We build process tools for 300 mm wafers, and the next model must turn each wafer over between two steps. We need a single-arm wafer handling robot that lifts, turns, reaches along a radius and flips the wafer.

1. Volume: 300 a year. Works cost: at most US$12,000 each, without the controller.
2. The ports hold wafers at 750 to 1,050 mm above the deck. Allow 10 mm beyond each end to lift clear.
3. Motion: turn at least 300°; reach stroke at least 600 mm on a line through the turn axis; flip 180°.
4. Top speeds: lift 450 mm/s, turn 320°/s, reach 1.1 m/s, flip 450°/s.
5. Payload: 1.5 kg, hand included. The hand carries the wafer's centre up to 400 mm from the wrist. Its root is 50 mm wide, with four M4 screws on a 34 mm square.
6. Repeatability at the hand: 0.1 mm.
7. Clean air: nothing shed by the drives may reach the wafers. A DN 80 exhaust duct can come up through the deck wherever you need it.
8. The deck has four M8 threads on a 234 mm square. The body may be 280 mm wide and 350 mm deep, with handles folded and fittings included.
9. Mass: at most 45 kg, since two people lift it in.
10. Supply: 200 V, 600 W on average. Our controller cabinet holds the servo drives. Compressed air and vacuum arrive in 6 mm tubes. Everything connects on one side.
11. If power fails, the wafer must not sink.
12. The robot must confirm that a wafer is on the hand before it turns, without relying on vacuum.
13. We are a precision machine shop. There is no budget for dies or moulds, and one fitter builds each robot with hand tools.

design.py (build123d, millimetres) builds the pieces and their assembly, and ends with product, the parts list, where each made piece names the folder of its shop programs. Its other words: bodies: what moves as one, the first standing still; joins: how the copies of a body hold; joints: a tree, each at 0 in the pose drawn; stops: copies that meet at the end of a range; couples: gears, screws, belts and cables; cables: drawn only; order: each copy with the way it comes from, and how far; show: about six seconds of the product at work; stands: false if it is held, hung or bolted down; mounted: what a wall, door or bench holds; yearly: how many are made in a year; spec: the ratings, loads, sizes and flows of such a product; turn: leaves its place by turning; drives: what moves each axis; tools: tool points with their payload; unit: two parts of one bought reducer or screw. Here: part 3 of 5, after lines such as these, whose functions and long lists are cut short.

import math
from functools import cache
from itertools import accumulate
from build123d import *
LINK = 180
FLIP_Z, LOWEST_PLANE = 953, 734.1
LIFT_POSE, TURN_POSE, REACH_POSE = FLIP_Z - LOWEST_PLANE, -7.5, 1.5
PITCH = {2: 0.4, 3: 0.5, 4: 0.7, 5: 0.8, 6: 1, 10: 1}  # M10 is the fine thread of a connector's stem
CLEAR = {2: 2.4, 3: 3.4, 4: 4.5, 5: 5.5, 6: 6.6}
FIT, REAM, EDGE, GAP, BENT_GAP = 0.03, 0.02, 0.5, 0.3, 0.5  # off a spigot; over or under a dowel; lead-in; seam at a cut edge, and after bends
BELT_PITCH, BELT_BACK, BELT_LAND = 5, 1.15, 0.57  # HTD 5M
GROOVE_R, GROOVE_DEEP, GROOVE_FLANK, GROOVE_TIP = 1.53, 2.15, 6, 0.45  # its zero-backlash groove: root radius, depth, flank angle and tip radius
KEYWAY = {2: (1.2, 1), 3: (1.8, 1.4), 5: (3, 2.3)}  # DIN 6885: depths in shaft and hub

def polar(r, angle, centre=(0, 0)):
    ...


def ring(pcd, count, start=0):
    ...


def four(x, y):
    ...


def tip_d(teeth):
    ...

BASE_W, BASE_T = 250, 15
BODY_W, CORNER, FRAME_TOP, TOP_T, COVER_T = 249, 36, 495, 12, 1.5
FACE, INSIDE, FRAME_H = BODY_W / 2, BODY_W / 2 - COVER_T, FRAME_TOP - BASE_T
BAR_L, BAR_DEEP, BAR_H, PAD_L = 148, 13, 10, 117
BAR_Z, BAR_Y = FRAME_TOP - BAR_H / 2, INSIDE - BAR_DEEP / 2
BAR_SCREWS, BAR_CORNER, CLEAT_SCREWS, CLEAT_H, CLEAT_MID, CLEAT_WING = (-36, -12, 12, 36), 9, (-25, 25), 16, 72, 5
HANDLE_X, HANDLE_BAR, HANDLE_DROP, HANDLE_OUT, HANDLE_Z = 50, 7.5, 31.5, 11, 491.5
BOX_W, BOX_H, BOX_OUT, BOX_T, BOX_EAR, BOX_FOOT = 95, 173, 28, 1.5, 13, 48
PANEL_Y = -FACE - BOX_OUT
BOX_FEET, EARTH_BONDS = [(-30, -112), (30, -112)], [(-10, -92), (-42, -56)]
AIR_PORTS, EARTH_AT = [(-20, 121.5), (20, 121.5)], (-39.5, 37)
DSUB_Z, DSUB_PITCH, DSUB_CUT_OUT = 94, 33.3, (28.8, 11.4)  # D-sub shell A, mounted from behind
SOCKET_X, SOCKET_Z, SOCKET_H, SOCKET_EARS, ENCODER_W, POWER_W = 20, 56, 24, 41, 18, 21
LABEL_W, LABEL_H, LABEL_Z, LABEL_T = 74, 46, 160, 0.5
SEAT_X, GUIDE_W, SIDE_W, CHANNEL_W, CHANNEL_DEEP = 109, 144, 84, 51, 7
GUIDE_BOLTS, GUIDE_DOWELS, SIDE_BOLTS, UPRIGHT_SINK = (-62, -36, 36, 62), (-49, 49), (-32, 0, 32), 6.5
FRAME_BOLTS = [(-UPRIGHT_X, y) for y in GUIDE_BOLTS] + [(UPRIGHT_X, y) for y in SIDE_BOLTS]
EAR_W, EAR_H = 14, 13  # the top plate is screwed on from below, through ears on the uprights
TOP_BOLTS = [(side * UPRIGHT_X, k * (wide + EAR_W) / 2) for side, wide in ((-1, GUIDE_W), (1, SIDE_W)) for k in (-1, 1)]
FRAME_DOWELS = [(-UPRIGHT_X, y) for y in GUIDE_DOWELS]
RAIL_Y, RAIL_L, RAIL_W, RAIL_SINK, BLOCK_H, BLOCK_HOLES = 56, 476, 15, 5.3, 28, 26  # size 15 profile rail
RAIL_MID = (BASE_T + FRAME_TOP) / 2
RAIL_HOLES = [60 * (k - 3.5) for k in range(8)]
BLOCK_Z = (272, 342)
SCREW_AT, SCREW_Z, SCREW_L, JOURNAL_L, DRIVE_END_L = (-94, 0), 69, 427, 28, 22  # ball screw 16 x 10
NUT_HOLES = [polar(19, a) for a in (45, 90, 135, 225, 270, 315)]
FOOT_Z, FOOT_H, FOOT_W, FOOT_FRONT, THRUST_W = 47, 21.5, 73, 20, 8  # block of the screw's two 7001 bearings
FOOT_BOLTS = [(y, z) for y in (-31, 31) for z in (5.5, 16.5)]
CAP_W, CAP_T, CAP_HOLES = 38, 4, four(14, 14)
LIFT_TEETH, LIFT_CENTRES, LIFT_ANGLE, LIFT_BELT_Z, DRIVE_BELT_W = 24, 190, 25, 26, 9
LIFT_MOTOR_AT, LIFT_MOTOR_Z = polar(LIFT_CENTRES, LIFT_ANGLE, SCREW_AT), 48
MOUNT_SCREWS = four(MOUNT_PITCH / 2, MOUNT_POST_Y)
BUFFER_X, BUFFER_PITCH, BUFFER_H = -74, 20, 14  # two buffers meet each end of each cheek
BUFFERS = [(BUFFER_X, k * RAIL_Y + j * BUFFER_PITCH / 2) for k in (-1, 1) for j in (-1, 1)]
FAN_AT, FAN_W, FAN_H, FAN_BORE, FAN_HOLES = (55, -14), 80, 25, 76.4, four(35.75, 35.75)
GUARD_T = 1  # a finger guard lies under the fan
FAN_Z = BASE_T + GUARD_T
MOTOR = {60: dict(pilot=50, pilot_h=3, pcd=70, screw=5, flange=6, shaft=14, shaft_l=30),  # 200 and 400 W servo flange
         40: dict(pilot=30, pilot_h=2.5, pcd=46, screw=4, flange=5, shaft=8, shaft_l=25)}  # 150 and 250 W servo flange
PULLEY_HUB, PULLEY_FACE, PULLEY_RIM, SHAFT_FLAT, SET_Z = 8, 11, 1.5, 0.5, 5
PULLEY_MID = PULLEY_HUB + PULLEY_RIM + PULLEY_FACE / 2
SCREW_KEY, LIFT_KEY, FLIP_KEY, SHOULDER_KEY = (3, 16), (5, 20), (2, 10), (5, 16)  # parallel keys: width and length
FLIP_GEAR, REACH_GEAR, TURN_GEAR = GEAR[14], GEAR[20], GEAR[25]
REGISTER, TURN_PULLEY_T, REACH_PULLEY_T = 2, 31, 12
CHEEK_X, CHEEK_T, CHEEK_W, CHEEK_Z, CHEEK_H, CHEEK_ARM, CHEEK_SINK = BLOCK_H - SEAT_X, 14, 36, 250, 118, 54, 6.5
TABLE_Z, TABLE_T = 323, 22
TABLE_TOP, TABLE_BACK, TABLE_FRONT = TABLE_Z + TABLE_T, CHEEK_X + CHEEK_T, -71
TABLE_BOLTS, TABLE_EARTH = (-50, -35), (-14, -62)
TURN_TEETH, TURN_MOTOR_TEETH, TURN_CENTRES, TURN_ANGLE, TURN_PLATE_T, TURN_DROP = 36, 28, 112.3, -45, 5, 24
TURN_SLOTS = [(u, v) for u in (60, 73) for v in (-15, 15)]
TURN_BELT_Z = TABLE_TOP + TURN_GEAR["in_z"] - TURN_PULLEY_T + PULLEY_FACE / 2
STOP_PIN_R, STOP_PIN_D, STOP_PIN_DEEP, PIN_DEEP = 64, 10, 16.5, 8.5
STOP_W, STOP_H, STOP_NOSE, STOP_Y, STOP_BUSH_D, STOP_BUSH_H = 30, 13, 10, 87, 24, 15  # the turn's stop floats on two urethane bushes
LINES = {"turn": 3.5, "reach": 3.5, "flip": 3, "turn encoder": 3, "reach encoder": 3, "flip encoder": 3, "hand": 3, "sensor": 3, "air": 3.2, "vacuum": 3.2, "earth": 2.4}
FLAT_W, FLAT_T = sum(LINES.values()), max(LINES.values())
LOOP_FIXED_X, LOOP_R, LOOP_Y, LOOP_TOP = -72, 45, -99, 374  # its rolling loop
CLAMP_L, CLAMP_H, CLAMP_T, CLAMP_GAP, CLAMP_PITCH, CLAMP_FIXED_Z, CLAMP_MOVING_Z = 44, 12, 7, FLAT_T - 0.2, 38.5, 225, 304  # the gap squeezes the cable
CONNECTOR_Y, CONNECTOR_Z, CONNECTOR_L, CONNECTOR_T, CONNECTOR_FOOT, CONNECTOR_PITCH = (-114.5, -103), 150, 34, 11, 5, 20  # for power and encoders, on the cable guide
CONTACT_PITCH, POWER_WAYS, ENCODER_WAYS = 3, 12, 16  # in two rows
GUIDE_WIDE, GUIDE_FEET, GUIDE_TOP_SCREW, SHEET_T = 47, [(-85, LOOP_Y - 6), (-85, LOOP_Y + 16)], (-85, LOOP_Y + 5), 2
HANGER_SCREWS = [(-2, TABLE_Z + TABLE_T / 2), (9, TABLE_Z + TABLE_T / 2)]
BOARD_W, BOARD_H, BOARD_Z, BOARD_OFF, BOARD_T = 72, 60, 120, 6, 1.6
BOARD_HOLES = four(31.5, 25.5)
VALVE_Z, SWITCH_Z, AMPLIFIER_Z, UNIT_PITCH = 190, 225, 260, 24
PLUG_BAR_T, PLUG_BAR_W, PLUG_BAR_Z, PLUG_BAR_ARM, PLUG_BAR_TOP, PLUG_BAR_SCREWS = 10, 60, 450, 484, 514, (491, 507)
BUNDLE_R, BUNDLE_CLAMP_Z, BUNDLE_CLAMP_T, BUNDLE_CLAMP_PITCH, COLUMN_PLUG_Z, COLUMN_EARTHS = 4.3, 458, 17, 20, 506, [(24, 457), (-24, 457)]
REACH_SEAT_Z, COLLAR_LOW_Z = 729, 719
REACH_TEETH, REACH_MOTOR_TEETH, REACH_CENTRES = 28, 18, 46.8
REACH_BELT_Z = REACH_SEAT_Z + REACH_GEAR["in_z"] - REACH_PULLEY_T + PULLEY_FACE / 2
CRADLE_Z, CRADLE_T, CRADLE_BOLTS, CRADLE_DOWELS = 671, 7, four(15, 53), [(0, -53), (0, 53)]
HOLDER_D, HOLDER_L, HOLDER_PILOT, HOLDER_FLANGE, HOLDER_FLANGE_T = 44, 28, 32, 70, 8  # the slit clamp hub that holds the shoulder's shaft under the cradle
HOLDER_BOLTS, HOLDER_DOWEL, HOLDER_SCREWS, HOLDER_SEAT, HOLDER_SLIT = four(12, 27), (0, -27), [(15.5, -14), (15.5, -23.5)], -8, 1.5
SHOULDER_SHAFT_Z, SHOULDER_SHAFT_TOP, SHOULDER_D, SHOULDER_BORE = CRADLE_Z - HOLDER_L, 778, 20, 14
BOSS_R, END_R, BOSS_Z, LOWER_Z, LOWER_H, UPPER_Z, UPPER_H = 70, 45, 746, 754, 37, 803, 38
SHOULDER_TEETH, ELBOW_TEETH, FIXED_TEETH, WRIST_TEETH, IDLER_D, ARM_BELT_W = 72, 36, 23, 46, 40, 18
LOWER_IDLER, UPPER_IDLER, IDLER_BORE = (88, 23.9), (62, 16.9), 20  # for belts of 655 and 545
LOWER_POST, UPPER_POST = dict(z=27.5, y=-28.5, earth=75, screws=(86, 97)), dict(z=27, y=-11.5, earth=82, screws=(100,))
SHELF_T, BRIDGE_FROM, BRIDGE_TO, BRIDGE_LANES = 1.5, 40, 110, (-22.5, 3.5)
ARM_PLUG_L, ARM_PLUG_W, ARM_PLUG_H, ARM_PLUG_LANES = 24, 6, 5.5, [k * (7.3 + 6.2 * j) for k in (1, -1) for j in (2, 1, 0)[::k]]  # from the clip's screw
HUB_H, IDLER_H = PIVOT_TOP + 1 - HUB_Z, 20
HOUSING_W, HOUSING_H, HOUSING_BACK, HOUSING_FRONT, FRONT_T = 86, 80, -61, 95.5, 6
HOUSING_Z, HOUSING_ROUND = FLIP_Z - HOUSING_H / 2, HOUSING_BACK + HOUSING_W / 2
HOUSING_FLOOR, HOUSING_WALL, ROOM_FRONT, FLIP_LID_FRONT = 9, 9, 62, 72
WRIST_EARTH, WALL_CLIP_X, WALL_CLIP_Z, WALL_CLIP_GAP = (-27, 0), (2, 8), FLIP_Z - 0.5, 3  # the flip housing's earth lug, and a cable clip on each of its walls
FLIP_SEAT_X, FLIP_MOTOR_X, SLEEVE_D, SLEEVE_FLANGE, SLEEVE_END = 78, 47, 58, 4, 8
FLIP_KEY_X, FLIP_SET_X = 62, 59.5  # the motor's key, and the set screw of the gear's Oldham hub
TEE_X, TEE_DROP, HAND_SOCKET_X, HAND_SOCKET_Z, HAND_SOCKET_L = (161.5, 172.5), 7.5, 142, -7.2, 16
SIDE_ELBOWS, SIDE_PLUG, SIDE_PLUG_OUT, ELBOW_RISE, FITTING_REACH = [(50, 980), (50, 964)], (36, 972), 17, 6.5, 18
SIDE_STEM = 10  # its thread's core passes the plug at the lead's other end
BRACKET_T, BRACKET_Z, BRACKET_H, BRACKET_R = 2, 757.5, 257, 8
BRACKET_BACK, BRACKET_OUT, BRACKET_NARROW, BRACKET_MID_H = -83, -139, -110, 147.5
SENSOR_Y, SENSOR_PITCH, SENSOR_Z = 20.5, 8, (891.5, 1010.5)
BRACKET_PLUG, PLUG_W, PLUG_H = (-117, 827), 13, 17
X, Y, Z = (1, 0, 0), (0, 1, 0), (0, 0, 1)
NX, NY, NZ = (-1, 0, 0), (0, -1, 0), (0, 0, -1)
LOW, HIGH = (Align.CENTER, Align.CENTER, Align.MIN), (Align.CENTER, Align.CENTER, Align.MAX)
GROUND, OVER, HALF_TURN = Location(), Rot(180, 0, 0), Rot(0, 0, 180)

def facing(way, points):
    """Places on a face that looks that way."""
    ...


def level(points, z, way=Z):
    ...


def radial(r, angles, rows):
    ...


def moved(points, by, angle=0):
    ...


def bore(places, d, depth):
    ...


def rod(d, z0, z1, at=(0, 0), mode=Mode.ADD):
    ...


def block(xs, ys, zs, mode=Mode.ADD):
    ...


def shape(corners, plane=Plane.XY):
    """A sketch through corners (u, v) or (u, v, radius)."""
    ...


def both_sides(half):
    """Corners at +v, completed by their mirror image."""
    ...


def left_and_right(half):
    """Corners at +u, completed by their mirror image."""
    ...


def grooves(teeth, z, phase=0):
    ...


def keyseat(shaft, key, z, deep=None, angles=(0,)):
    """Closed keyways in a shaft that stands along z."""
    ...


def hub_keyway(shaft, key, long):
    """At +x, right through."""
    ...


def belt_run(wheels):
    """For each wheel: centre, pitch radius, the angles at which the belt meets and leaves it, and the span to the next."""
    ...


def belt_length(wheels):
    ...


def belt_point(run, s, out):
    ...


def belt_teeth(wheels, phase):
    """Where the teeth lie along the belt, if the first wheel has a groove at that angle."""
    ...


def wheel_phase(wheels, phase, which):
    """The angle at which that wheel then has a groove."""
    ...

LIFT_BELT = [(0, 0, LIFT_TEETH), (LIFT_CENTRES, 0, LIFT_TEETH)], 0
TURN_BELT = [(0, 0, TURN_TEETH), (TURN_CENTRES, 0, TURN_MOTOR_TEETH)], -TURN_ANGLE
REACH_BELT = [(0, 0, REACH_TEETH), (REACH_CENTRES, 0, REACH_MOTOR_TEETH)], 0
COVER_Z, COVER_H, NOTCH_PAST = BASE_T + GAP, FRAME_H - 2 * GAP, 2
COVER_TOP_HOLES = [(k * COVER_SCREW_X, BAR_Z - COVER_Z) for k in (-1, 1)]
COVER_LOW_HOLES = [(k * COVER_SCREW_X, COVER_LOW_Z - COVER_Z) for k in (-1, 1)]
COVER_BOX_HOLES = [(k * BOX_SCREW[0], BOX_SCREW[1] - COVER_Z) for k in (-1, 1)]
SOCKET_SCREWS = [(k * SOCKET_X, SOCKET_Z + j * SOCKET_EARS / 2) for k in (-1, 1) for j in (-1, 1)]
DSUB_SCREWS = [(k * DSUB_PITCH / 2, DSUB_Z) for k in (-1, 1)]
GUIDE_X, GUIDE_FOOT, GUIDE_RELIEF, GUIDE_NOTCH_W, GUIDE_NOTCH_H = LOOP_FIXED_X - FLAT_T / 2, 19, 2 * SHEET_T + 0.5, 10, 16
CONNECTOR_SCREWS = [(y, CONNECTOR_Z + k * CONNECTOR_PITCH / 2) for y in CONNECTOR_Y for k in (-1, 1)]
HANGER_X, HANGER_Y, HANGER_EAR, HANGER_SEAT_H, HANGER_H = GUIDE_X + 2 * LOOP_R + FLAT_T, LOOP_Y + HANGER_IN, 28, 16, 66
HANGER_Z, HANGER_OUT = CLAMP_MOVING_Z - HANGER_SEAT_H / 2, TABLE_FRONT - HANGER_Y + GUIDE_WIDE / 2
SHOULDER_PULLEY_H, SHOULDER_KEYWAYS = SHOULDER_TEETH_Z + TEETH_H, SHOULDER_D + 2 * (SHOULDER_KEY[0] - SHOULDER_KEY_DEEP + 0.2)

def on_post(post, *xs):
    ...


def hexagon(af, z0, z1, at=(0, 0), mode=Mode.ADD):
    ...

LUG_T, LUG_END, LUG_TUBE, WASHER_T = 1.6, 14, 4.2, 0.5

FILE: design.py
def make_shaft_holder():
    """Its flange lies under z = 0; two screws draw the slit at +y shut."""
    half, cut = HOLDER_D / 2, -HOLDER_FLANGE_T - HOLDER_SLIT
    with BuildPart() as hub:
        with BuildSketch():
            RectangleRounded(HOLDER_D + 1, HOLDER_FLANGE, 6)
        extrude(amount=-HOLDER_FLANGE_T)
        rod(HOLDER_D, -HOLDER_L, 0)
        rod(HOLDER_PILOT - FIT, 0, CRADLE_T - 2)
        chamfer(hub.edges().sort_by(Axis.Z)[-1], EDGE)
        rod(SHOULDER_D, -HOLDER_L, CRADLE_T, mode=Mode.SUBTRACT)
        Box(SHOULDER_KEYWAYS, SHOULDER_KEY[0], 2 * HOLDER_L, mode=Mode.SUBTRACT)
        block((-half, half), (SHOULDER_KEY[0], half), (cut, -HOLDER_FLANGE_T), Mode.SUBTRACT)
        block((-HOLDER_SLIT / 2, HOLDER_SLIT / 2), (0, half), (-HOLDER_L, cut), Mode.SUBTRACT)
        block((-half, HOLDER_SEAT), (SHOULDER_D / 2 + 0.5, half), (-HOLDER_L, cut), Mode.SUBTRACT)
        bore(facing(NX, [(HOLDER_SEAT, y, z) for y, z in HOLDER_SCREWS]), CLEAR[5], -HOLDER_SEAT)
        bore(facing(NX, [(0, y, z) for y, z in HOLDER_SCREWS]), 5, half)
        bore(level(HOLDER_BOLTS, 0), 6, HOLDER_FLANGE_T)
        bore(level([HOLDER_DOWEL], 0), 5 + REAM, HOLDER_FLANGE_T)
    return hub.part


def rail_section(play):
    w, n, h = RAIL_W / 2 + play, 5.5 + play, RAIL_W
    half = [(w, -play), (w, 0.45 * h), (n, 0.58 * h), (n, 0.68 * h), (w, 0.8 * h), (w, 0.95 * h + play), (w - 0.05 * h, h + play)]
    return shape(half + [(-y, z) for y, z in half[::-1]], Plane.YZ)


def make_rail():
    with BuildPart() as rail:
        extrude(rail_section(0), RAIL_L / 2, both=True)
        with Locations(*[(x, 0, RAIL_W) for x in RAIL_HOLES]):
            CounterBoreHole(CLEAR[4] / 2, 3.75, RAIL_SINK)
    return rail.part


def make_rail_block():
    with BuildPart() as carriage:
        block((-19.7, 19.7), (-17, 17), (4.3, BLOCK_H))
        block((-30.7, 30.7), (-16.5, 16.5), (4.3, BLOCK_H - 1.2))
        extrude(rail_section(0.15), 31, both=True, mode=Mode.SUBTRACT)
        bore(level(four(BLOCK_HOLES / 2, BLOCK_HOLES / 2), BLOCK_H), 4, 5)
    return carriage.part


LOCK_NUT_H = 10
SCREW_KEY_Z, LIFT_KEY_Z, FLIP_KEY_Z = -JOURNAL_L - DRIVE_END_L / 2, 17, FLIP_KEY_X - FLIP_MOTOR_X


def make_ball_screw():
    """z = 0 is its shoulder on the fixed bearings."""
    end = -JOURNAL_L - DRIVE_END_L
    with BuildPart() as screw:
        rod(16, 0, SCREW_L)
        chamfer(screw.edges().sort_by(Axis.Z)[-1], 1.6)
        rod(12, -JOURNAL_L, 0)
        rod(10, end, SCREW_L + 7.5)
        with BuildSketch(Plane.XY.offset(SCREW_L + 5)):  # circlip groove
            Circle(6)
            Circle(4.8, mode=Mode.SUBTRACT)
        extrude(amount=1.1, mode=Mode.SUBTRACT)
        keyseat(10, SCREW_KEY, SCREW_KEY_Z)
    return screw.part


def make_ball_nut():
    with BuildPart() as nut:
        rod(48, -10, 0)
        block((-20, 20), (-24, 24), (-10, 0), Mode.INTERSECT)
        rod(28, 0, 47)
        bore(level(NUT_HOLES, 0), CLEAR[5], 10)
        rod(16.4, -10, 47, mode=Mode.SUBTRACT)
    return nut.part


def make_lock_nut():
    with BuildPart() as nut:
        hexagon(19, 0, LOCK_NUT_H - 2)
        rod(17, 0, LOCK_NUT_H)
        rod(12, 0, LOCK_NUT_H, mode=Mode.SUBTRACT)
    return nut.part


def make_circlip():
    with BuildPart() as clip:
        rod(12.8, 0, 1)
        rod(9.6, 0, 1, mode=Mode.SUBTRACT)
        block((0, 7), (-1, 1), (0, 1), Mode.SUBTRACT)
    return clip.part


def pulley_hub_d(shaft):
    return shaft + 13

def stock_pulley(teeth, shaft, key=None, flanges=2):
    """Hub end on z = 0; a single flange lies between hub and teeth; set screws along x and y."""
    low = PULLEY_HUB + PULLEY_RIM
    high = low + PULLEY_FACE + PULLEY_RIM
    with BuildPart() as pulley:
        rod(tip_d(teeth), low, high)
        extrude(grooves(teeth, low), high - low, mode=Mode.SUBTRACT)
        for z in (PULLEY_HUB, low + PULLEY_FACE)[:flanges]:
            rod(round(tip_d(teeth) + 4.5), z, z + PULLEY_RIM)
        rod(pulley_hub_d(shaft), 0, PULLEY_HUB)
        rod(shaft, 0, high, mode=Mode.SUBTRACT)
        if key:
            hub_keyway(shaft, key, high)
        bore(radial(pulley_hub_d(shaft) / 2, (0, 90), [SET_Z]), 4, pulley_hub_d(shaft) / 2 - 2)
    return pulley.part


def belt(wheels, phase, width):
    """Its teeth fill the grooves."""
    run, tooth = belt_run(wheels), [(GROOVE_R + 0.07, 0)] + [polar(GROOVE_R, a, (0, GROOVE_DEEP - GROOVE_R)) for a in (GROOVE_FLANK, 40, 73)]
    inside = [belt_point(run, s + u, 0.03 - BELT_LAND - deep) for s in belt_teeth(wheels, phase) for u, deep in [(-u, deep) for u, deep in tooth] + tooth[::-1]]
    arcs = [[polar(r + BELT_BACK, math.degrees(a), centre) for a in (on, (on + off) / 2, off)] for centre, r, on, off, _ in run]
    with BuildPart() as loop:
        with BuildSketch():
            with BuildLine():
                for arc, after in zip(arcs, arcs[1:] + arcs[:1]):
                    ThreePointArc(*arc)
                    Line(arc[2], after[0])
            make_face()
            Polygon(*inside, align=None, mode=Mode.SUBTRACT)
        extrude(amount=width / 2, both=True)
    return loop.part


def make_idler_wheel():
    with BuildPart() as wheel:
        rod(IDLER_D, 0.5, IDLER_H - 0.5)
        rod(IDLER_BORE + 4.1, 0, IDLER_H, mode=Mode.SUBTRACT)
    return wheel.part


def make_buffer():
    with BuildPart() as buffer:
        rod(12, 0, BUFFER_H)
        fillet(buffer.edges().sort_by(Axis.Z)[-1], 2)
        rod(4, -6, 0)
    return buffer.part


def make_fan():
    """It blows downward."""
    with BuildPart() as fan:
        with BuildSketch(Plane.XY, Plane.XY.offset(FAN_H - 4)):
            RectangleRounded(FAN_W, FAN_W, 4.2)
        extrude(amount=4)
        rod(FAN_W - 0.4, 0, FAN_H)
        for at in FAN_HOLES:
            rod(8, 0, FAN_H, at)
        rod(FAN_BORE, 0, FAN_H, mode=Mode.SUBTRACT)
        rod(35, 0, FAN_H - 0.5)
        with PolarLocations(27.5, 4):
            Box(22.5, 3.8, 3, align=LOW)
        with PolarLocations(26.5, 7):
            with Locations(Location((0, 0, 14), (50, 0, 0))):
                Box(20.4, 22, 1)
        bore(level(FAN_HOLES, FAN_H), 4.3, FAN_H)
    return fan.part


def make_fan_guard():
    """Slots 5.5 wide between rings 1.5 wide, on four spokes."""
    with BuildPart() as guard:
        with BuildSketch():
            RectangleRounded(FAN_W, FAN_W, 4.2)
            for r in (38, 31, 24, 17):
                Circle(r, mode=Mode.SUBTRACT)
                Circle(r - 5.5)
            for angle in (0, 90):
                Rectangle(FAN_W, 2, rotation=angle)
        extrude(amount=GUARD_T)
        bore(level(FAN_HOLES, GUARD_T), CLEAR[4], GUARD_T)
    return guard.part


def make_handle_pivot():
    """y outward, about the handle's axis; its roof stops the handle when it stands out level."""
    half, slot = HANDLE_BAR / 2, HANDLE_BAR / 2 + 0.2
    with BuildPart() as pivot:
        block((-8, 8), (-HANDLE_OUT, half), (-6.5, 6))
        chamfer(pivot.edges().group_by(Axis.Y)[-1], 0.8)
        block((-slot, slot), (-slot, half), (-6.5, half), Mode.SUBTRACT)
        bore(facing(X, [(8, 0, 0)]), 3 - REAM, 16)
        bore(facing(NY, [(0, -HANDLE_OUT, BAR_Z - HANDLE_Z)]), 4, 6.2)
    return pivot.part


def make_handle():
    half = HANDLE_BAR / 2
    with BuildPart() as bail:
        leg = [(HANDLE_X - half, HANDLE_BAR - HANDLE_DROP, 2.5), (HANDLE_X - half, 0), (HANDLE_X + half, 0), (HANDLE_X + half, -HANDLE_DROP, 1)]
        extrude(shape(left_and_right(leg), Plane.XZ), half, both=True)
        fillet([e for k in (0, -1) for e in bail.edges().group_by(Axis.Y)[k] if e.center().Z < 0], 0.8)
        with BuildSketch(Plane.YZ.offset(-HANDLE_X), Plane.YZ.offset(HANDLE_X)):
            Circle(half)
        extrude(amount=half, both=True)
        with BuildSketch(Plane.YZ):
            Circle(1.55)
        extrude(amount=2 * HANDLE_X, both=True, mode=Mode.SUBTRACT)
    return bail.part


UNION_OUT, UNION_IN, FITTING_STUD, BARB_RISE, BARB_END = 19, 18, 4, 3, 9


def release_collar(d, tube, high):
    """Its sleeve snaps into the fitting, which lies under z = 0."""
    with BuildPart() as collar:
        rod(d, 0, high)
        collar_sleeve([GROUND], tube, 0, Mode.ADD)
        rod(tube + 0.2, -4, high, mode=Mode.SUBTRACT)
    return collar.part


def collar_sleeve(places, tube, play, mode):
    with Locations(*places):
        Cylinder(tube / 2 + 0.8 + play, 4, align=HIGH, mode=mode)
        with Locations((0, 0, play - 3)):
            Cylinder(tube / 2 + 1.2 + play, 1 + play, align=HIGH, mode=mode)


def make_air_union():
    with BuildPart() as union:
        hexagon(17, 0, 5)
        rod(14, 5, UNION_OUT)
        rod(14, -UNION_IN, 0)
        rod(6, 0, UNION_OUT, mode=Mode.SUBTRACT)
        rod(LINES["air"], -UNION_IN, 0, mode=Mode.SUBTRACT)
        collar_sleeve([Pos(0, 0, UNION_OUT)], 6, FIT, Mode.SUBTRACT)
    return union.part


def make_air_elbow():
    """The tube leaves toward +x."""
    with BuildPart() as elbow:
        hexagon(8, 0, 2.5)
        rod(5, -FITTING_STUD, 0)
        rod(8, 2.5, ELBOW_RISE + 4.5)
        with BuildSketch(Plane.YZ):
            with Locations((0, ELBOW_RISE)):
                Circle(4.5)
        extrude(amount=FITTING_REACH - 2)
        bore(facing(X, [(FITTING_REACH - 2, 0, ELBOW_RISE)]), 4, 10)
        bore(facing(X, [(FITTING_REACH - 2, 0, ELBOW_RISE)]), 2.5, FITTING_REACH - 0.5)
        rod(2.5, -FITTING_STUD, ELBOW_RISE, mode=Mode.SUBTRACT)
    return elbow.part


def make_barb_elbow():
    """In the same thread as the air elbow, from inside the housing; the tube is pushed on from -x."""
    with BuildPart() as elbow:
        block((-3.5, 3.5), (-3.5, 3.5), (0, 5.5))
        rod(5, -FITTING_STUD, 0)
        with BuildSketch(Plane.YZ):
            with Locations((0, BARB_RISE)):
                Circle(1.4)
        extrude(amount=-BARB_END)
        bore(facing(NX, [(-BARB_END, 0, BARB_RISE)]), 2, BARB_END + 1)
        rod(2.5, -FITTING_STUD, BARB_RISE + 1.2, mode=Mode.SUBTRACT)
    return elbow.part


TEE_MOUTHS = facing(Y, [(0, FITTING_REACH - 2, TEE_DROP)]) + facing(NY, [(0, 2 - FITTING_REACH, TEE_DROP)])


def make_air_tee():
    with BuildPart() as tee:
        rod(8, 0, TEE_DROP)
        rod(5, -FITTING_STUD, 0)
        with BuildSketch(Plane.XZ):
            with Locations((0, TEE_DROP)):
                Circle(4.8)
        extrude(amount=FITTING_REACH - 2, both=True)
        bore(facing(Y, [(0, FITTING_REACH - 2, TEE_DROP)]), 4, 2 * FITTING_REACH)
        bore(level([(0, 0)], -FITTING_STUD, NZ), 2.5, FITTING_STUD + TEE_DROP)
        collar_sleeve(TEE_MOUTHS, 4, FIT, Mode.SUBTRACT)
    return tee.part


DSUB_IN = 12


def dsub_outline(less, z):
    return shape(left_and_right([(11.2 - less, less - 4.2, 2), (12.6 - less, 4.2 - less, 2)]), Plane.XY.offset(z))


def make_dsub_shell():
    """Its flange lies under z = 0, against the back of the panel; the rear shell is 27.5 x 10.7."""
    with BuildPart() as shell:
        extrude(shape(both_sides([(-19.6, 6.25, 1.5), (19.6, 6.25, 1.5)])), -1)
        extrude(dsub_outline(0, 0), 6)
        extrude(shape(both_sides([(-13.75, 5.35, 2), (13.75, 5.35, 2)])), -5)
        extrude(dsub_outline(0.5, 0), DSUB_IN, both=True, mode=Mode.SUBTRACT)
        bore(level([(x, 0) for x, _ in DSUB_SCREWS], 0), 3.2, 1)
    return shell.part


def make_dsub():
    with BuildPart() as socket:
        extrude(dsub_outline(0.5, -DSUB_IN), DSUB_IN + 6)
        bore(level([(2.77 * (k - 3.5), 1.4) for k in range(8)] + [(2.77 * (k - 3), -1.4) for k in range(7)], 6), 1.1, 4)
    return socket.part


SOCKET_IN = 22


def panel_socket(wide, columns):
    with BuildPart() as socket:
        block((-wide / 2, wide / 2), (-SOCKET_H / 2, SOCKET_H / 2), (-SOCKET_IN, 9))
        block((1.5 - wide / 2, wide / 2 - 1.5), (1.5 - SOCKET_H / 2, SOCKET_H / 2 - 1.5), (3, 9), Mode.SUBTRACT)
        for k, xs in ((1, (-4, 4)), (-1, (-4, -1.5)), (-1, (1.5, 4))):  # a latch ear above, and two keys below
            block(xs, (k * SOCKET_H / 2, k * (SOCKET_H / 2 + 2.5)), (1.5, 7))
        with Locations((0, 0, 3)):
            with GridLocations(3.6, 3.8, columns, 5):
                Box(1, 1, 4, align=LOW)
    return socket.part


def socket_flange(wide):
    """The steel plate that comes on a panel socket, with a lug turned up on each side of the latch ear and of the keys."""
    half = wide / 2 + 1.5
    with BuildPart() as flange:
        extrude(shape(both_sides([(-half, 19, 1), (0, 26.5, 3), (half, 19, 1)])), 1.5)
        block((-wide / 2, wide / 2), (-SOCKET_H / 2, SOCKET_H / 2), (0, 1.5), Mode.SUBTRACT)
        for x, y in four(1, 1):
            block((x * 4.5, x * half), (y * SOCKET_H / 2, y * (SOCKET_H / 2 + 1)), (1.5, 6))
        bore(level([(0, k * SOCKET_EARS / 2) for k in (-1, 1)], 1.5), CLEAR[3], 1.5)
    return flange.part


def make_earth_post():
    with BuildPart() as post:
        hexagon(8, 0, 12)
        rod(8, 12, 16)
        rod(4, -10, 0)
    return post.part


def wall_unit(long, high):
    """Valve, switch or amplifier: a body between two screw ears."""
    with BuildPart() as unit:
        block((-UNIT_PITCH / 2 - 3.5, UNIT_PITCH / 2 + 3.5), (-4, 4), (0, 2))
        block((-8, 8), (-long / 2, long / 2), (0, high))
        chamfer(unit.edges().group_by(Axis.Z)[-1], 1)
        bore(level([(k * UNIT_PITCH / 2, 0) for k in (-1, 1)], 2), CLEAR[3], 2)
    return unit.part


def make_cable_clamp():
    with BuildPart() as clamp:
        block((-CLAMP_L / 2, CLAMP_L / 2), (-CLAMP_H / 2, CLAMP_H / 2), (0, CLAMP_T))
        block((-FLAT_W / 2, FLAT_W / 2), (-CLAMP_H, CLAMP_H), (0, CLAMP_GAP), Mode.SUBTRACT)
        bore(level([(k * CLAMP_PITCH / 2, 0) for k in (-1, 1)], CLAMP_T), CLEAR[3], CLAMP_T)
    return clamp.part


def make_bundle_clamp():
    """Its two halves squeeze the round bundle, which runs along y."""
    with BuildPart() as clamp:
        block((-BUNDLE_CLAMP_PITCH / 2 - 4, BUNDLE_CLAMP_PITCH / 2 + 4), (-CLAMP_H / 2, CLAMP_H / 2), (0, BUNDLE_CLAMP_T))
        bore(facing(Y, [(0, CLAMP_H / 2, BUNDLE_CLAMP_T / 2)]), 2 * BUNDLE_R + 3, CLAMP_H)
        bore(level([(k * BUNDLE_CLAMP_PITCH / 2, 0) for k in (-1, 1)], BUNDLE_CLAMP_T), CLEAR[3], BUNDLE_CLAMP_T)
    return clamp.part


def connector_w(ways):
    return CONTACT_PITCH * ways / 2 + 1


def line_connector(ways):
    """Stands on edge on its holder, with its plug toward +y."""
    with BuildPart() as connector:
        block((-CONNECTOR_T / 2, CONNECTOR_T / 2), (-CONNECTOR_L / 2, 4), (0, CONNECTOR_FOOT + connector_w(ways) + 1))
        block((-CONNECTOR_T / 2, CONNECTOR_T / 2), (4, CONNECTOR_L / 2), (0, CONNECTOR_FOOT))
        block((1 - CONNECTOR_T / 2, CONNECTOR_T / 2 - 1), (4, CONNECTOR_L / 2), (CONNECTOR_FOOT, CONNECTOR_FOOT + connector_w(ways)))
        bore(level([(0, k * CONNECTOR_PITCH / 2) for k in (-1, 1)], 0, NZ), 3, CONNECTOR_FOOT - 0.2)
    return connector.part


CLIP_T = 1.8


def cable_clip(d, reach, tail=0):
    """A tie with a screw eye, its head and what is left of its tail; the cable runs along x."""
    with BuildPart() as clip:
        rod(7, 0, CLIP_T)
        block((-1.8, 1.8), (0, reach), (0, 1.2))
        with BuildSketch(Plane.YZ):
            with Locations((reach, d / 2 + 1.1)):
                Circle(d / 2 + 1.1)
                Circle(d / 2, mode=Mode.SUBTRACT)
        extrude(amount=1.8, both=True)
        if tail:
            head, middle = reach + d / 2 + 0.5, d / 2 + 1.1
            block((-2.4, 2.4), (head, head + 3), (middle - 2.2, middle + 2.2))
            block((-1.5, 1.5), (head, head + 3 + tail), (middle - 0.5, middle + 0.5))
        bore(level([(0, 0)], CLIP_T), CLEAR[3], CLIP_T)
    return clip.part


def make_shelf_clip():
    """A saddle on the bridge; the cables lie side by side along x, and slide and twist under it."""
    near, far = (y - LOWER_POST["y"] for y in BRIDGE_LANES)
    with BuildPart() as clip:
        block((-4, 4), (-4, near), (0, SHELF_T))
        block((-4, 4), (near, far), (0, 4.8))
        block((-4, 4), (near + 1.5, far - 1.5), (0, 3.8), Mode.SUBTRACT)
        bore(level([(0, 0)], SHELF_T), CLEAR[3], SHELF_T)
    return clip.part


def make_plug_clip():
    """Three plugs or unions lie along x on each side of its screw, under a tongue."""
    near, far = ARM_PLUG_LANES[2] - ARM_PLUG_W / 2, ARM_PLUG_LANES[0] + ARM_PLUG_W / 2
    with BuildPart() as clip:
        block((-6, 6), (-far, far), (0, SHELF_T))
        for k in (-1, 1):
            block((-6, 6), (k * (near - 1.2), k * far), (0, SHELF_T + ARM_PLUG_H + 1))
            block((-6, 6), (k * near, k * far), (SHELF_T, SHELF_T + ARM_PLUG_H), Mode.SUBTRACT)
        bore(level([(0, 0)], SHELF_T), CLEAR[3], SHELF_T)
    return clip.part


def make_wall_clip():
    """The cables lie side by side along y, under its springy tongue."""
    with BuildPart() as clip:
        block((-10, 10), (-10, 10), (0, SHELF_T))
        block((-10, 8), (-2.5, 2.5), (0, SHELF_T + WALL_CLIP_GAP + 1.2))
        block((-8.5, 8), (-2.5, 2.5), (SHELF_T, SHELF_T + WALL_CLIP_GAP), Mode.SUBTRACT)
    return clip.part


def make_arm_plug():
    with BuildPart() as plug:
        Box(ARM_PLUG_H, ARM_PLUG_W, ARM_PLUG_L)
        chamfer(plug.edges().filter_by(Axis.Z), 0.5)
    return plug.part


def make_arm_union():
    with BuildPart() as union:
        Cylinder(ARM_PLUG_H / 2, ARM_PLUG_L)
        Cylinder(1, ARM_PLUG_L, mode=Mode.SUBTRACT)
    return union.part


def cable_sleeve(d, long, lip=0):
    """Its flange lies on the shaft's upper end, at z = 0; one with a lip is slit, and snaps under the lower end."""
    with BuildPart() as sleeve:
        rod(d - 2 * FIT, -long, 0)
        rod(19, 0, 0.5)
        if lip:
            with Locations((0, 0, -long)):
                Cone(d / 2 - FIT, d / 2 + lip, 2, align=HIGH)
            block((0, d), (-1.5, 1.5), (-long - 2, 0.5), Mode.SUBTRACT)
        rod(d - 0.8, -long - 2, 0.5, mode=Mode.SUBTRACT)
    return sleeve.part


def make_sensor_head():
    """Its back lies on the jaw; the beam leaves toward +y."""
    with BuildPart() as head:
        block((-7, 7), (-4, 4), (0, 6))
        block((-7, 7), (4, 9), (0, 13))
        bore(level([(k * SENSOR_PITCH / 2, 0) for k in (-1, 1)], 0, NZ), 2, 5)
        bore(facing(Y, [(0, 9, 9)]), 3, 0.5)
    return head.part


PLUG_OUT, PLUG_IN = 16, 20


def make_bracket_plug():
    """It snaps into the panel: its collar lies on the outer face, its two latches behind the inner one."""
    with BuildPart() as plug:
        block((-PLUG_W / 2, PLUG_W / 2), (-PLUG_H / 2, PLUG_H / 2), (-PLUG_IN, PLUG_OUT))
        chamfer(plug.edges().filter_by(Axis.Z), 1)
        extrude(shape(both_sides([(k * (PLUG_W / 2 + 1), PLUG_H / 2 + 1, 1) for k in (-1, 1)])), 1.5)
        extrude(shape(left_and_right([(PLUG_W / 2, -BRACKET_T - 6), (PLUG_W / 2 + 1.2, -BRACKET_T)]), Plane.XZ), 2.5, both=True)
    return plug.part


def make_side_plug():
    with BuildPart() as plug:
        rod(SIDE_STEM, -HOUSING_WALL, 0)
        rod(6, -HOUSING_WALL - 4.5, 0)
        hexagon(SIDE_STEM + 2, 0, 3)
        rod(7, 3, SIDE_PLUG_OUT)
        block((-4.5, 4.5), (-6, 18), (SIDE_PLUG_OUT - 4.5, SIDE_PLUG_OUT + 4.5))
    return plug.part


def make_hand_socket():
    """About its screw; the lead enters at -x, the hand's plug from +x."""
    with BuildPart() as socket:
        block((-HAND_SOCKET_L, 3.5), (-3.5, 3.5), (0, 1.5))
        block((-HAND_SOCKET_L, -4), (-4, 4), (0, 10))
        block((-10, -4), (-3, 3), (3.5, 9), Mode.SUBTRACT)
        bore(level([(0, 0)], 1.5), CLEAR[3], 1.5)
    return socket.part


# ================================================================ Where everything stands
COLUMN = Rot(0, 0, TURN_POSE)
LOWER = COLUMN * Rot(0, 0, 180 + REACH_POSE)
UPPER = LOWER * Pos(LINK, 0, 0) * Rot(0, 0, 180 - 2 * REACH_POSE)
WRIST = UPPER * Pos(LINK, 0, 0) * Rot(0, 0, REACH_POSE - 90)
FLIP = WRIST * facing(X, [(0, 0, FLIP_Z)])[0]
SIDES = (HALF_TURN, GROUND)  # front, rear
SCREW = Pos(*SCREW_AT, SCREW_Z)
LIFT_MOTOR = Pos(*LIFT_MOTOR_AT, LIFT_MOTOR_Z) * Rot(0, 0, 45) * OVER
LIFT_ROTOR = Pos(*LIFT_MOTOR_AT, LIFT_MOTOR_Z) * Rot(0, 0, LIFT_ANGLE + wheel_phase(*LIFT_BELT, 1)) * OVER
LIFT_PULLEYS = Pos(*SCREW_AT, LIFT_BELT_Z + PULLEY_MID) * Rot(0, 0, LIFT_ANGLE) * OVER, LIFT_ROTOR * Pos(0, 0, LIFT_MOTOR_Z - LIFT_BELT_Z - PULLEY_MID)
TURN_PLATE = Rot(0, 0, TURN_ANGLE) * Pos(TURN_CENTRES, 0, TABLE_Z - TURN_DROP)
TURN_MOTOR, TURN_ROTOR = TURN_PLATE * OVER, TURN_PLATE * Rot(0, 0, wheel_phase(*TURN_BELT, 1)) * OVER
TURN_PULLEY = TURN_ROTOR * Pos(0, 0, TABLE_Z - TURN_DROP - TURN_BELT_Z + PULLEY_MID) * OVER
REACH_MOTOR = COLUMN * Pos(REACH_CENTRES, 0, CRADLE_Z)
REACH_ROTOR = REACH_MOTOR * Rot(0, 0, wheel_phase(*REACH_BELT, 1))
REACH_PULLEY = REACH_ROTOR * Pos(0, 0, REACH_BELT_Z - PULLEY_MID - CRADLE_Z)
FLIP_MOTOR = FLIP * Pos(0, 0, FLIP_MOTOR_X)
TURN_SEAT, REACH_SEAT, FLIP_SEAT = Pos(0, 0, TABLE_TOP), COLUMN * Pos(0, 0, REACH_SEAT_Z), FLIP * Pos(0, 0, FLIP_SEAT_X)
LOWER_END, UPPER_END = LOWER * Pos(LINK, 0, LOWER_Z), UPPER * Pos(LINK, 0, UPPER_Z)
PANEL, SIDE_WALL = facing(NY, [(0, PANEL_Y, 0)])[0], Plane((SEAT_X, 0, 0), x_dir=NY, z_dir=NX).location
CLAMPS = Plane((GUIDE_X, LOOP_Y, CLAMP_FIXED_Z), x_dir=Y, z_dir=X).location, Plane((HANGER_X, HANGER_Y, CLAMP_MOVING_Z), x_dir=NY, z_dir=NX).location
CONNECTORS = [CLAMPS[0] * Pos(y - LOOP_Y, CONNECTOR_Z - CLAMP_FIXED_Z, 0) for y in CONNECTOR_Y]
PLUG_BAR_FACE = COLUMN * Plane((-PLUG_BAR_T / 2, 0, 0), x_dir=NY, z_dir=NX).location
BRACKET_FACE, JAW_FACE = LOWER * facing(NY, [(0, BRACKET_BACK, 0)])[0], LOWER * facing(X, [(BRACKET_OUT + BRACKET_T, 0, 0)])[0]
HOUSING_SIDE = WRIST * facing(NY, [(0, -HOUSING_W / 2, 0)])[0]

PIECES, COPIES = {}, {}


def on(frame, places):
    return [frame * p for p in places]


def stand(name, body, places):
    """body: one for all copies, or one for each."""
    places = places if isinstance(places, list) else [places]
    COPIES[name] = list(zip([body] * len(places) if isinstance(body, str) else body, places))


def made(name, material, finish, body, places):
    PIECES[name] = {"folder": name.lower().replace(" ", "_"), "material": material, "finish": finish}
    stand(name, body, places)


def bought(name, what, body, places, material=None, finish=None, grams=None, **more):
    PIECES[name] = {"bought": what, **{k: v for k, v in dict(material=material, finish=finish, grams=grams).items() if v}, **more}
    stand(name, body, places)


def screws(name, what, body, places):
    bought(name, what, body, places, finish="stainless steel")


def hard_pin(name, d, length, body, places):
    bought(name, f"hardened dowel pin {d} m6 x {length}, steel, ISO 8734", body, places, "hardened steel, 60 HRC", "ground steel", round(0.00616 * d * d * length, 1))


def thread(m, start, end, male=False, pitch=None):
    return {"male": male, "d": m, "pitch": pitch or PITCH[m], "from": list(start), "to": list(end)}


def threads(m, points, z0, z1):
    return [thread(m, (*p, z0), (*p, z1)) for p in points]


def servo(name, what, fixed, case, rotor, grams):
    bought(f"{name} motor", what, fixed, case, "aluminium, iron and copper", "black paint", round(0.8 * grams))
    bought(f"{name} rotor", what, f"{name.lower()} rotor", rotor, "steel and magnets", "bright steel", round(0.2 * grams))


def reducer(name, g, what, bodies, places, grams, set_screw=None):
    bought(f"{name} gear housing", what, bodies[0], places[0], "alloy steel", "grey steel", grams[0])
    bought(f"{name} gear output", what, bodies[1], places[1], "bearing steel", "bright steel", grams[1], threads=threads(g["out_m"], g["out_holes"], g["out_z"], g["out_z"] - 1.5 * g["out_m"]))
    bought(f"{name} gear input", what, bodies[2], places[2], "alloy steel", "bright steel", grams[2], threads=set_screw or threads(3, g["in_holes"], g["in_z"], g["in_z"] + 4.5))


def bearing(name, what, inner, outer, places, grams):
    bought(f"{name} inner ring", what, inner, places, "bearing steel", "ground steel", 0.35 * grams)
    bought(f"{name} outer ring", what, outer, places, "bearing steel", "ground steel", 0.65 * grams)


def key_top(shaft, key):
    return shaft / 2 - KEYWAY[key[0]][0] + key[0]


def keys(name, shaft, key, body, frame, rows, deep=None, angles=(0,)):
    wide, long = key
    bought(name, f"parallel key DIN6885 A {wide} x {wide} x {long}, steel C45", body, on(frame, radial(shaft / 2 - (deep or KEYWAY[wide][0]), angles, rows)),
           "steel C45", "bright steel", round(0.00785 * wide * wide * (long - 0.22 * wide), 2))


def motor_pulley(name, teeth, shaft, body, place, grams, key=None, more=""):
    """One set screw bears on the key or the flat."""
    seats = [key_top(shaft, key) if key else shaft / 2 - SHAFT_FLAT, shaft / 2]
    mouths = [thread(4, (*polar(max(r, shaft / 2), a), SET_Z), (*polar(pulley_hub_d(shaft) / 2, a), SET_Z)) for r, a in zip(seats, (0, 90))]
    bought(name, f"timing pulley HTD 5M, {teeth} teeth, 9 mm belt, bore {shaft}" + " with keyway" * bool(key) + more, body, place, "aluminium 6061", "aluminium", grams, threads=mouths)
    screws(f"{name} set screw", "ISO4026 M4x6" + LOCKED, body, [place * radial(r + 6, [a], [SET_Z])[0] for r, a in zip(seats, (0, 90))])


def timing_belt(name, wheels, width, body, place, kind="", material="rubber", grams=0.0034):
    long = round(belt_length(wheels))
    bought(name, f"timing belt HTD 5M, 5 mm pitch, {width} wide, endless, {long} long" + kind, body, place, material, "black rubber", round(grams * long * width), flexible=True)


ENCODER = "battery-less multi-turn absolute encoder"
LOCKED = ", thread lock"
ALU, SHEET, STEEL, TURNED = "aluminium 6061-T6", "aluminium 5052-H32", "stainless steel 304", "stainless steel 303"
SATIN, POLISHED, BRIGHT, BLACK = "aluminium", "chrome", "stainless steel", "black plastic"

# ---------------------------------------------------------------- Body
made("Base plate", ALU, SATIN, "frame", GROUND)
made("Guide upright", ALU, SATIN, "frame", HALF_TURN * Pos(SEAT_X, 0, BASE_T))
made("Side upright", ALU, SATIN, "frame", Pos(SEAT_X, 0, BASE_T))
made("Top plate", ALU, SATIN, "frame", Pos(0, 0, FRAME_TOP))
screws("Base screw", "ISO4762 M6x20", "frame", level(FRAME_BOLTS, UPRIGHT_SINK, NZ))
screws("Top screw", "ISO4762 M5x20", "frame", level(TOP_BOLTS, FRAME_TOP - EAR_H, NZ))
bought("Frame dowel", "ISO2338 6x16", "frame", level(FRAME_DOWELS, BASE_T + PIN_DEEP, NZ) + level(FRAME_DOWELS, FRAME_TOP - PIN_DEEP))
made("Front cover", STEEL, BRIGHT, "frame", Pos(0, 0, COVER_Z))
made("Rear cover", STEEL, BRIGHT, "frame", HALF_TURN * Pos(0, 0, COVER_Z))
made("Cover cleat", ALU, SATIN, "frame", Pos(0, BAR_Y, BASE_T))
screws("Cleat screw", "ISO4762 M4x25", "frame", level([(x, BAR_Y) for x in CLEAT_SCREWS], BASE_T + CLEAT_H))
screws("Cover screw", "ISO7380 M4x8", "frame", facing(NY, [(x, -FACE, COVER_Z + z) for x, z in COVER_TOP_HOLES]) + facing(Y, [(x, FACE, COVER_Z + z) for x, z in COVER_TOP_HOLES + COVER_LOW_HOLES]))
screws("Box ear screw", "ISO7380 M3x6", "frame", facing(NY, [(x, -FACE, COVER_Z + z) for x, z in COVER_BOX_HOLES]))
made("Handle bar", ALU, SATIN, "frame", [s * Pos(0, INSIDE, FRAME_TOP - BAR_H) for s in SIDES])
screws("Bar screw", "ISO4762 M4x16", "frame", level([(x, k * BAR_Y) for x in BAR_SCREWS for k in (-1, 1)], FRAME_TOP - BAR_H, NZ))
HANDLES = [s * Pos(0, FACE + HANDLE_OUT, HANDLE_Z) for s in SIDES]
PIVOTS = [h * Pos(k * HANDLE_X, 0, 0) for h in HANDLES for k in (-1, 1)]
bought("Handle pivot", "pivot block M4 for a folding handle, 90 degrees", "frame", PIVOTS, "stainless steel", BRIGHT, 18,
       threads=[thread(4, (0, -HANDLE_OUT, BAR_Z - HANDLE_Z), (0, 6.2 - HANDLE_OUT, BAR_Z - HANDLE_Z))])
bought("Handle", "bail of a folding handle, 100 mm centres, 500 N", ["front handle", "rear handle"], HANDLES, "stainless steel", BRIGHT, 72)
bought("Handle pin", "ISO2338 3x16", "frame", [p * facing(X, [(-8, 0, 0)])[0] for p in PIVOTS])
screws("Handle screw", "ISO4762 M4x20", "frame", [s * p for s in SIDES for p in facing(NY, [(k * HANDLE_X, INSIDE - BAR_DEEP, BAR_Z) for k in (-1, 1)])])
bought("Exhaust fan", "axial fan with solid corner posts, 80 square and 25 deep, 24 V 2.4 W, 64 m3/h", "frame", Pos(*FAN_AT, FAN_Z), "pbt", BLACK, 74)
bought("Fan guard", "flat finger guard for an 80 mm fan", "frame", Pos(*FAN_AT, BASE_T), "stainless steel", BRIGHT, 24)
screws("Fan screw", "ISO4762 M4x35", "frame", level(moved(FAN_HOLES, FAN_AT), FAN_Z + FAN_H))

# ---------------------------------------------------------------- Connector box and what it feeds
made("Connector box", STEEL, BRIGHT, "frame", Pos(0, PANEL_Y, BASE_T))
screws("Box screw", "ISO4762 M4x10", "frame", level(BOX_FEET, BASE_T + BOX_T))
made("Rating plate", SHEET, SATIN, "frame", PANEL * Pos(0, LABEL_Z, 0))
UNION = "bulkhead push-in union M14 x 1, 6 mm tube outside, 3.2 mm inside"
bought("Air union", UNION, "frame", on(PANEL, level(AIR_PORTS, 0)), "brass", "nickel", 20, threads=[thread(14, (0, 0, 0), (0, 0, -UNION_IN), True, 1)])
bought("Air union collar", UNION, "frame", on(PANEL, level(AIR_PORTS, UNION_OUT)), "pom", "yellow plastic", 0.3)
bought("Air union nut", "panel nut M14 x 1", "frame", on(PANEL, level(AIR_PORTS, -BOX_T, NZ)), "brass", "nickel", 3, threads=[thread(14, (0, 0, 0), (0, 0, 4), pitch=1)])
DSUB, DSUB_AT = "D-sub socket, 15 ways, 3 A", PANEL * Pos(0, DSUB_Z, -BOX_T)
bought("Signal socket", DSUB, "frame", DSUB_AT, "pbt", BLACK, 5)
bought("Signal socket shell", DSUB, "frame", DSUB_AT, "steel", "nickel", 4)
bought("Jack post", "D-sub jack post M3", "frame", on(PANEL, level(DSUB_SCREWS, 0)), "brass", "nickel", 1, threads=[thread(3, (0, 0, 0), (0, 0, -6), True)])
screws("Jack nut", "ISO4032 M3", "frame", [p * Rot(0, 0, 30) for p in on(PANEL, level(DSUB_SCREWS, -BOX_T - 1, NZ))])
for name, what, x, grams in (("Encoder socket", "panel connector, 20 ways, keyed, 3 A", -SOCKET_X, 12), ("Power inlet", "power inlet, panel connector, 20 ways, keyed, 250 V 10 A", SOCKET_X, 15)):
    bought(name, what, "frame", PANEL * Pos(x, SOCKET_Z, 0), "pbt", BLACK, grams)
    bought(f"{name} flange", what, "frame", PANEL * Pos(x, SOCKET_Z, 0), "steel", "nickel", 7)
screws("Socket screw", "ISO7380 M3x6", "frame", on(PANEL, level(SOCKET_SCREWS, 1.5)))
bought("Earth post", "earth terminal post M4", "frame", PANEL * Pos(*EARTH_AT, 0), "brass", "nickel", 8, threads=[thread(4, (0, 0, 0), (0, 0, -10), True)])
EARTHS = {  # the body and seat of each lug; the washers bite through the anodise
    "post": ("frame", PANEL * Pos(*EARTH_AT, -BOX_T) * Rot(0, 0, 90) * OVER),
    "base plate": ("frame", Pos(*EARTH_BONDS[0], BASE_T) * HALF_TURN), "flat cable": ("frame", Pos(*EARTH_BONDS[1], BASE_T) * Rot(0, 0, -140)),
    "carriage": ("carriage", Pos(*TABLE_EARTH, TABLE_Z) * Rot(0, 0, -60) * OVER),
    "column": ("column", PLUG_BAR_FACE * Pos(*COLUMN_EARTHS[0], 0) * Rot(0, 0, 90)), "arm": ("column", PLUG_BAR_FACE * Pos(*COLUMN_EARTHS[1], 0) * Rot(0, 0, 90)),
    "lower link": ("lower link", LOWER * Pos(0, 0, LOWER_Z) * on_post(LOWER_POST, LOWER_POST["earth"])[0] * HALF_TURN),
    "upper link": ("upper link", UPPER * Pos(0, 0, UPPER_Z) * on_post(UPPER_POST, UPPER_POST["earth"])[0] * Rot(0, 0, -150)),
    "wrist": ("wrist", WRIST * Pos(*WRIST_EARTH, HOUSING_Z + HOUSING_FLOOR))}
EARTHED, LUGS = [body for body, _ in EARTHS.values()], [at * Pos(0, 0, WASHER_T) for _, at in EARTHS.values()]
bought("Toothed washer", "toothed lock washer M4, DIN 6797 A", EARTHED, [at for _, at in EARTHS.values()], "stainless steel", BRIGHT, 0.1)
bought("Earth lug", "bare ring terminal to 2.5 mm2, M4", EARTHED, LUGS, "copper, tinned", "tin", 1.2)

screws("Earth nut", "ISO4032 M4", "frame", LUGS[0] * Pos(0, 0, LUG_T))
screws("Earth screw", "ISO4762 M4x10", EARTHED[1:], [lug * Pos(0, 0, LUG_T) for lug in LUGS[1:]])
bought("Box nut", "CLINCH M3", "frame", on(PANEL, level(SOCKET_SCREWS, -BOX_T, NZ)) + facing(Y, [(x, BOX_T - INSIDE, COVER_Z + z) for x, z in COVER_BOX_HOLES]),
       "hardened stainless steel", BRIGHT)  # the type that is made for stainless sheet
made("Junction board", "FR4", "green", "frame", SIDE_WALL * Pos(0, BOARD_Z, BOARD_OFF))
bought("Board standoff", "hexagon standoff M3 x 6, male and female", "frame", on(SIDE_WALL, level(moved(BOARD_HOLES, (0, BOARD_Z)), 0)), "brass", "nickel", 1.3,
       threads=[thread(3, (0, 0, 0), (0, 0, -6), True), thread(3, (0, 0, BOARD_OFF), (0, 0, 1))])
screws("Board screw", "ISO7380 M3x6", "frame", on(SIDE_WALL, level(moved(BOARD_HOLES, (0, BOARD_Z)), BOARD_OFF + BOARD_T)))
bought("Grip valve", "solenoid valve 3/2, latching, 24 V 1 W, 3.2 mm tube", "frame", SIDE_WALL * Pos(0, VALVE_Z, 0), "pbt", "grey plastic", 35)
bought("Vacuum switch", "in-line vacuum switch, -100 kPa, 24 V 40 mA", "frame", SIDE_WALL * Pos(0, SWITCH_Z, 0), "pbt", "white plastic", 25)
bought("Sensor amplifier", "photoelectric amplifier, 24 V 35 mA", "frame", SIDE_WALL * Pos(0, AMPLIFIER_Z, 0), "pbt", BLACK, 20)
screws("Unit screw", "ISO4762 M3x8", "frame", on(SIDE_WALL, level([(k * UNIT_PITCH / 2, z) for z in (VALVE_Z, SWITCH_Z, AMPLIFIER_Z) for k in (-1, 1)], 2)))
made("Cable guide", SHEET, SATIN, "frame", Pos(GUIDE_X, LOOP_Y, BASE_T))
screws("Guide screw", "ISO4762 M4x8", "frame", level(GUIDE_FEET, BASE_T + SHEET_T) + level([GUIDE_TOP_SCREW], FRAME_TOP - SHEET_T, NZ))
CONNECTOR_INSERTS = threads(3, [(0, k * CONNECTOR_PITCH / 2) for k in (-1, 1)], 0, CONNECTOR_FOOT - 0.2)
for name, ways, rating, place, grams in zip(("Power", "Encoder"), (POWER_WAYS, ENCODER_WAYS), ("250 V 8 A", "50 V 2 A"), CONNECTORS, (9, 11)):
    bought(f"{name} connector", f"wire-to-wire connector with plug, {ways} ways at 3 mm pitch, keyed, {rating}, on a holder with two M3 inserts", "frame", place, "pbt", BLACK, grams, threads=CONNECTOR_INSERTS)
screws("Connector screw", "ISO7380 M3x6", "frame", facing(NX, [(GUIDE_X - SHEET_T, y, z) for y, z in CONNECTOR_SCREWS]))
made("Cable hanger", SHEET, SATIN, "carriage", Pos(HANGER_X, TABLE_FRONT, HANGER_Z))
screws("Hanger screw", "ISO4762 M4x10", "carriage", facing(NY, [(x, TABLE_FRONT - SHEET_T, z) for x, z in HANGER_SCREWS]))
bought("Cable clamp", "flat cable clamp 34 x 3.3", ["frame", "carriage"], list(CLAMPS), "pa6", BLACK, 3)
screws("Clamp screw", "ISO4762 M3x12", ["frame"] * 2 + ["carriage"] * 2, [c * Pos(k * CLAMP_PITCH / 2, 0, CLAMP_T) for c in CLAMPS for k in (-1, 1)])
screws("Clamp nut", "CLINCH M3", ["frame"] * 2 + ["carriage"] * 2, [c * Pos(k * CLAMP_PITCH / 2, 0, -SHEET_T) * OVER for c in CLAMPS for k in (-1, 1)])

# ---------------------------------------------------------------- Lift
RAIL = "profile rail 15 with two carriage blocks, 476 long, 11.4 kN"
RAILS = [Plane((-SEAT_X, k * RAIL_Y, 0), x_dir=Z, z_dir=X).location for k in (-1, 1)]
bought("Rail", RAIL, "frame", [r * Pos(RAIL_MID, 0, 0) for r in RAILS], "bearing steel", "ground steel", 690)
bought("Rail block", RAIL, "carriage", [r * Pos(z, 0, 0) for r in RAILS for z in BLOCK_Z], "bearing steel", "ground steel", 180,
       threads=threads(4, four(BLOCK_HOLES / 2, BLOCK_HOLES / 2), BLOCK_H, BLOCK_H - 5))
screws("Rail screw", "ISO4762 M4x20", "frame", [r * Pos(RAIL_MID + z, 0, RAIL_W - RAIL_SINK) for r in RAILS for z in RAIL_HOLES])
made("Carriage cheek", ALU, SATIN, "carriage", [Pos(CHEEK_X, k * RAIL_Y, CHEEK_Z) for k in (-1, 1)])
screws("Cheek screw", "ISO4762 M4x12", "carriage", [r * Pos(z + u, v, BLOCK_H + CHEEK_T - CHEEK_SINK) for r in RAILS for z in BLOCK_Z for u, v in four(BLOCK_HOLES / 2, BLOCK_HOLES / 2)])
made("Bearing block", ALU, SATIN, "frame", Pos(*SCREW_AT, FOOT_Z))
screws("Block screw", "ISO4762 M5x45", "frame", facing(X, [(SCREW_AT[0] + FOOT_FRONT, y, FOOT_Z + z) for y, z in FOOT_BOLTS]))
bearing("Thrust bearing", "angular contact ball bearing 7001, 12 x 28 x 8", "lift screw", "frame", [SCREW * Pos(0, 0, -k * THRUST_W) for k in (2, 1)], 22)
made("Bearing cap", ALU, SATIN, "frame", SCREW)
screws("Cap screw", "ISO4762 M3x10", "frame", on(SCREW, level(CAP_HOLES, CAP_T)))
BALL_SCREW = "ball screw and nut 16 x 10, thread 427 long, 10.8 kN"
bought("Ball screw", BALL_SCREW, "lift screw", SCREW * Rot(0, 0, LIFT_ANGLE), "bearing steel", "bright steel", 660, threads=[thread(12, (0, 0, -JOURNAL_L), (0, 0, 1 - 2 * THRUST_W), True, 1)])
bought("Ball nut", BALL_SCREW, "carriage", Pos(*SCREW_AT, TABLE_Z), "bearing steel", "grey steel", 241)
screws("Nut screw", "ISO4762 M5x20", "carriage", level(moved(NUT_HOLES, SCREW_AT), TABLE_Z - 10, NZ))
bought("Lock nut", "bearing lock nut M12 x 1, self-locking", "lift screw", SCREW * Pos(0, 0, -2 * THRUST_W - LOCK_NUT_H), "steel", "black steel", 14, threads=[thread(12, (0, 0, 0), (0, 0, LOCK_NUT_H), pitch=1)])
bearing("Top bearing", "ball bearing 6800, 10 x 19 x 5", "lift screw", "frame", SCREW * Pos(0, 0, SCREW_L), 5)
bought("Circlip", "external circlip 10 x 1", "lift screw", SCREW * Pos(0, 0, SCREW_L + 5.05), "spring steel", "black steel", 0.3, flexible=True)
keys("Screw key", 10, SCREW_KEY, "lift screw", SCREW * Rot(0, 0, LIFT_ANGLE), [SCREW_KEY_Z])
motor_pulley("Screw pulley", LIFT_TEETH, 10, "lift screw", LIFT_PULLEYS[0], 45, SCREW_KEY)
made("Lift motor mount", ALU, SATIN, "frame", Pos(*LIFT_MOTOR_AT, BASE_T) * Rot(0, 0, 45))
screws("Mount screw", "ISO4762 M5x40", "frame", level(moved(MOUNT_SCREWS, LIFT_MOTOR_AT, 45), LIFT_MOTOR_Z))
servo("Lift", f"AC servo motor 200 W, 200 V 1.6 A, 0.64 N m, 3000 rpm, {ENCODER}, 24 V brake 1.27 N m", "frame", LIFT_MOTOR, LIFT_ROTOR, 1400)
screws("Lift motor screw", "ISO4762 M5x12", "frame", on(LIFT_MOTOR, level(ring(MOTOR[60]["pcd"], 4, 45), -MOTOR[60]["flange"], NZ)))
keys("Lift motor key", 14, LIFT_KEY, "lift rotor", LIFT_ROTOR, [LIFT_KEY_Z])
motor_pulley("Lift motor pulley", LIFT_TEETH, 14, "lift rotor", LIFT_PULLEYS[1], 41, LIFT_KEY, ", one flange")
timing_belt("Lift belt", LIFT_BELT[0], DRIVE_BELT_W, "frame", Pos(*SCREW_AT, LIFT_BELT_Z) * Rot(0, 0, LIFT_ANGLE))
bought("Lift buffer", f"urethane buffer 12 x {BUFFER_H} with M4 stud, 90 Shore A", "frame", level(BUFFERS, BASE_T) + level(BUFFERS, FRAME_TOP, NZ), "polyurethane on steel", "#c8a040 plastic", 3,
       threads=[thread(4, (0, 0, 0), (0, 0, -6), True)])

# ---------------------------------------------------------------- Turn
made("Carriage table", ALU, SATIN, "carriage", Pos(0, 0, TABLE_Z))
screws("Table screw", "ISO4762 M6x35", "carriage", level([(x, k * RAIL_Y) for x in TABLE_BOLTS for k in (-1, 1)], TABLE_Z - TABLE_T, NZ))
reducer("Turn", TURN_GEAR, "strain wave reducer size 25, hollow, with output pilot, 50 to 1, 39 N m, bore 29", ("carriage", "column", "turn input"), (TURN_SEAT, COLUMN * TURN_SEAT, TURN_SEAT), (1428, 420, 200))
screws("Turn gear screw", "ISO4762 M4x16", "carriage", on(TURN_SEAT, level(TURN_GEAR["holes"], TURN_GEAR["ft"])))
made("Turn pulley", ALU, SATIN, "turn input", TURN_SEAT * Pos(0, 0, TURN_GEAR["in_z"] - TURN_PULLEY_T))
screws("Turn pulley screw", "ISO4762 M3x35" + LOCKED, "turn input", on(TURN_SEAT, level(TURN_GEAR["in_holes"], TURN_GEAR["in_z"] - TURN_PULLEY_T, NZ)))
made("Turn motor plate", ALU, SATIN, "carriage", TURN_PLATE * Pos(0, 0, -TURN_PLATE_T))
screws("Plate screw", "ISO4762 M5x40", "carriage", level(moved(TURN_SLOTS, (0, 0), TURN_ANGLE), TABLE_Z - TURN_DROP - TURN_PLATE_T, NZ))
servo("Turn", f"AC servo motor 400 W, 200 V 2.6 A, 1.27 N m, 3000 rpm, 6000 rpm at most, {ENCODER}", "carriage", TURN_MOTOR, TURN_ROTOR, 1200)
screws("Turn motor screw", "ISO4762 M5x12", "carriage", on(TURN_MOTOR, level(ring(MOTOR[60]["pcd"], 4, 45), -MOTOR[60]["flange"], NZ)))
motor_pulley("Turn motor pulley", TURN_MOTOR_TEETH, 14, "turn rotor", TURN_PULLEY, 58)
timing_belt("Turn belt", TURN_BELT[0], DRIVE_BELT_W, "carriage", Pos(0, 0, TURN_BELT_Z) * Rot(0, 0, TURN_ANGLE))
made("Turn stop", "stainless steel 420", BRIGHT, "carriage", Pos(0, 0, TABLE_TOP + (STOP_BUSH_H - STOP_H) / 2))
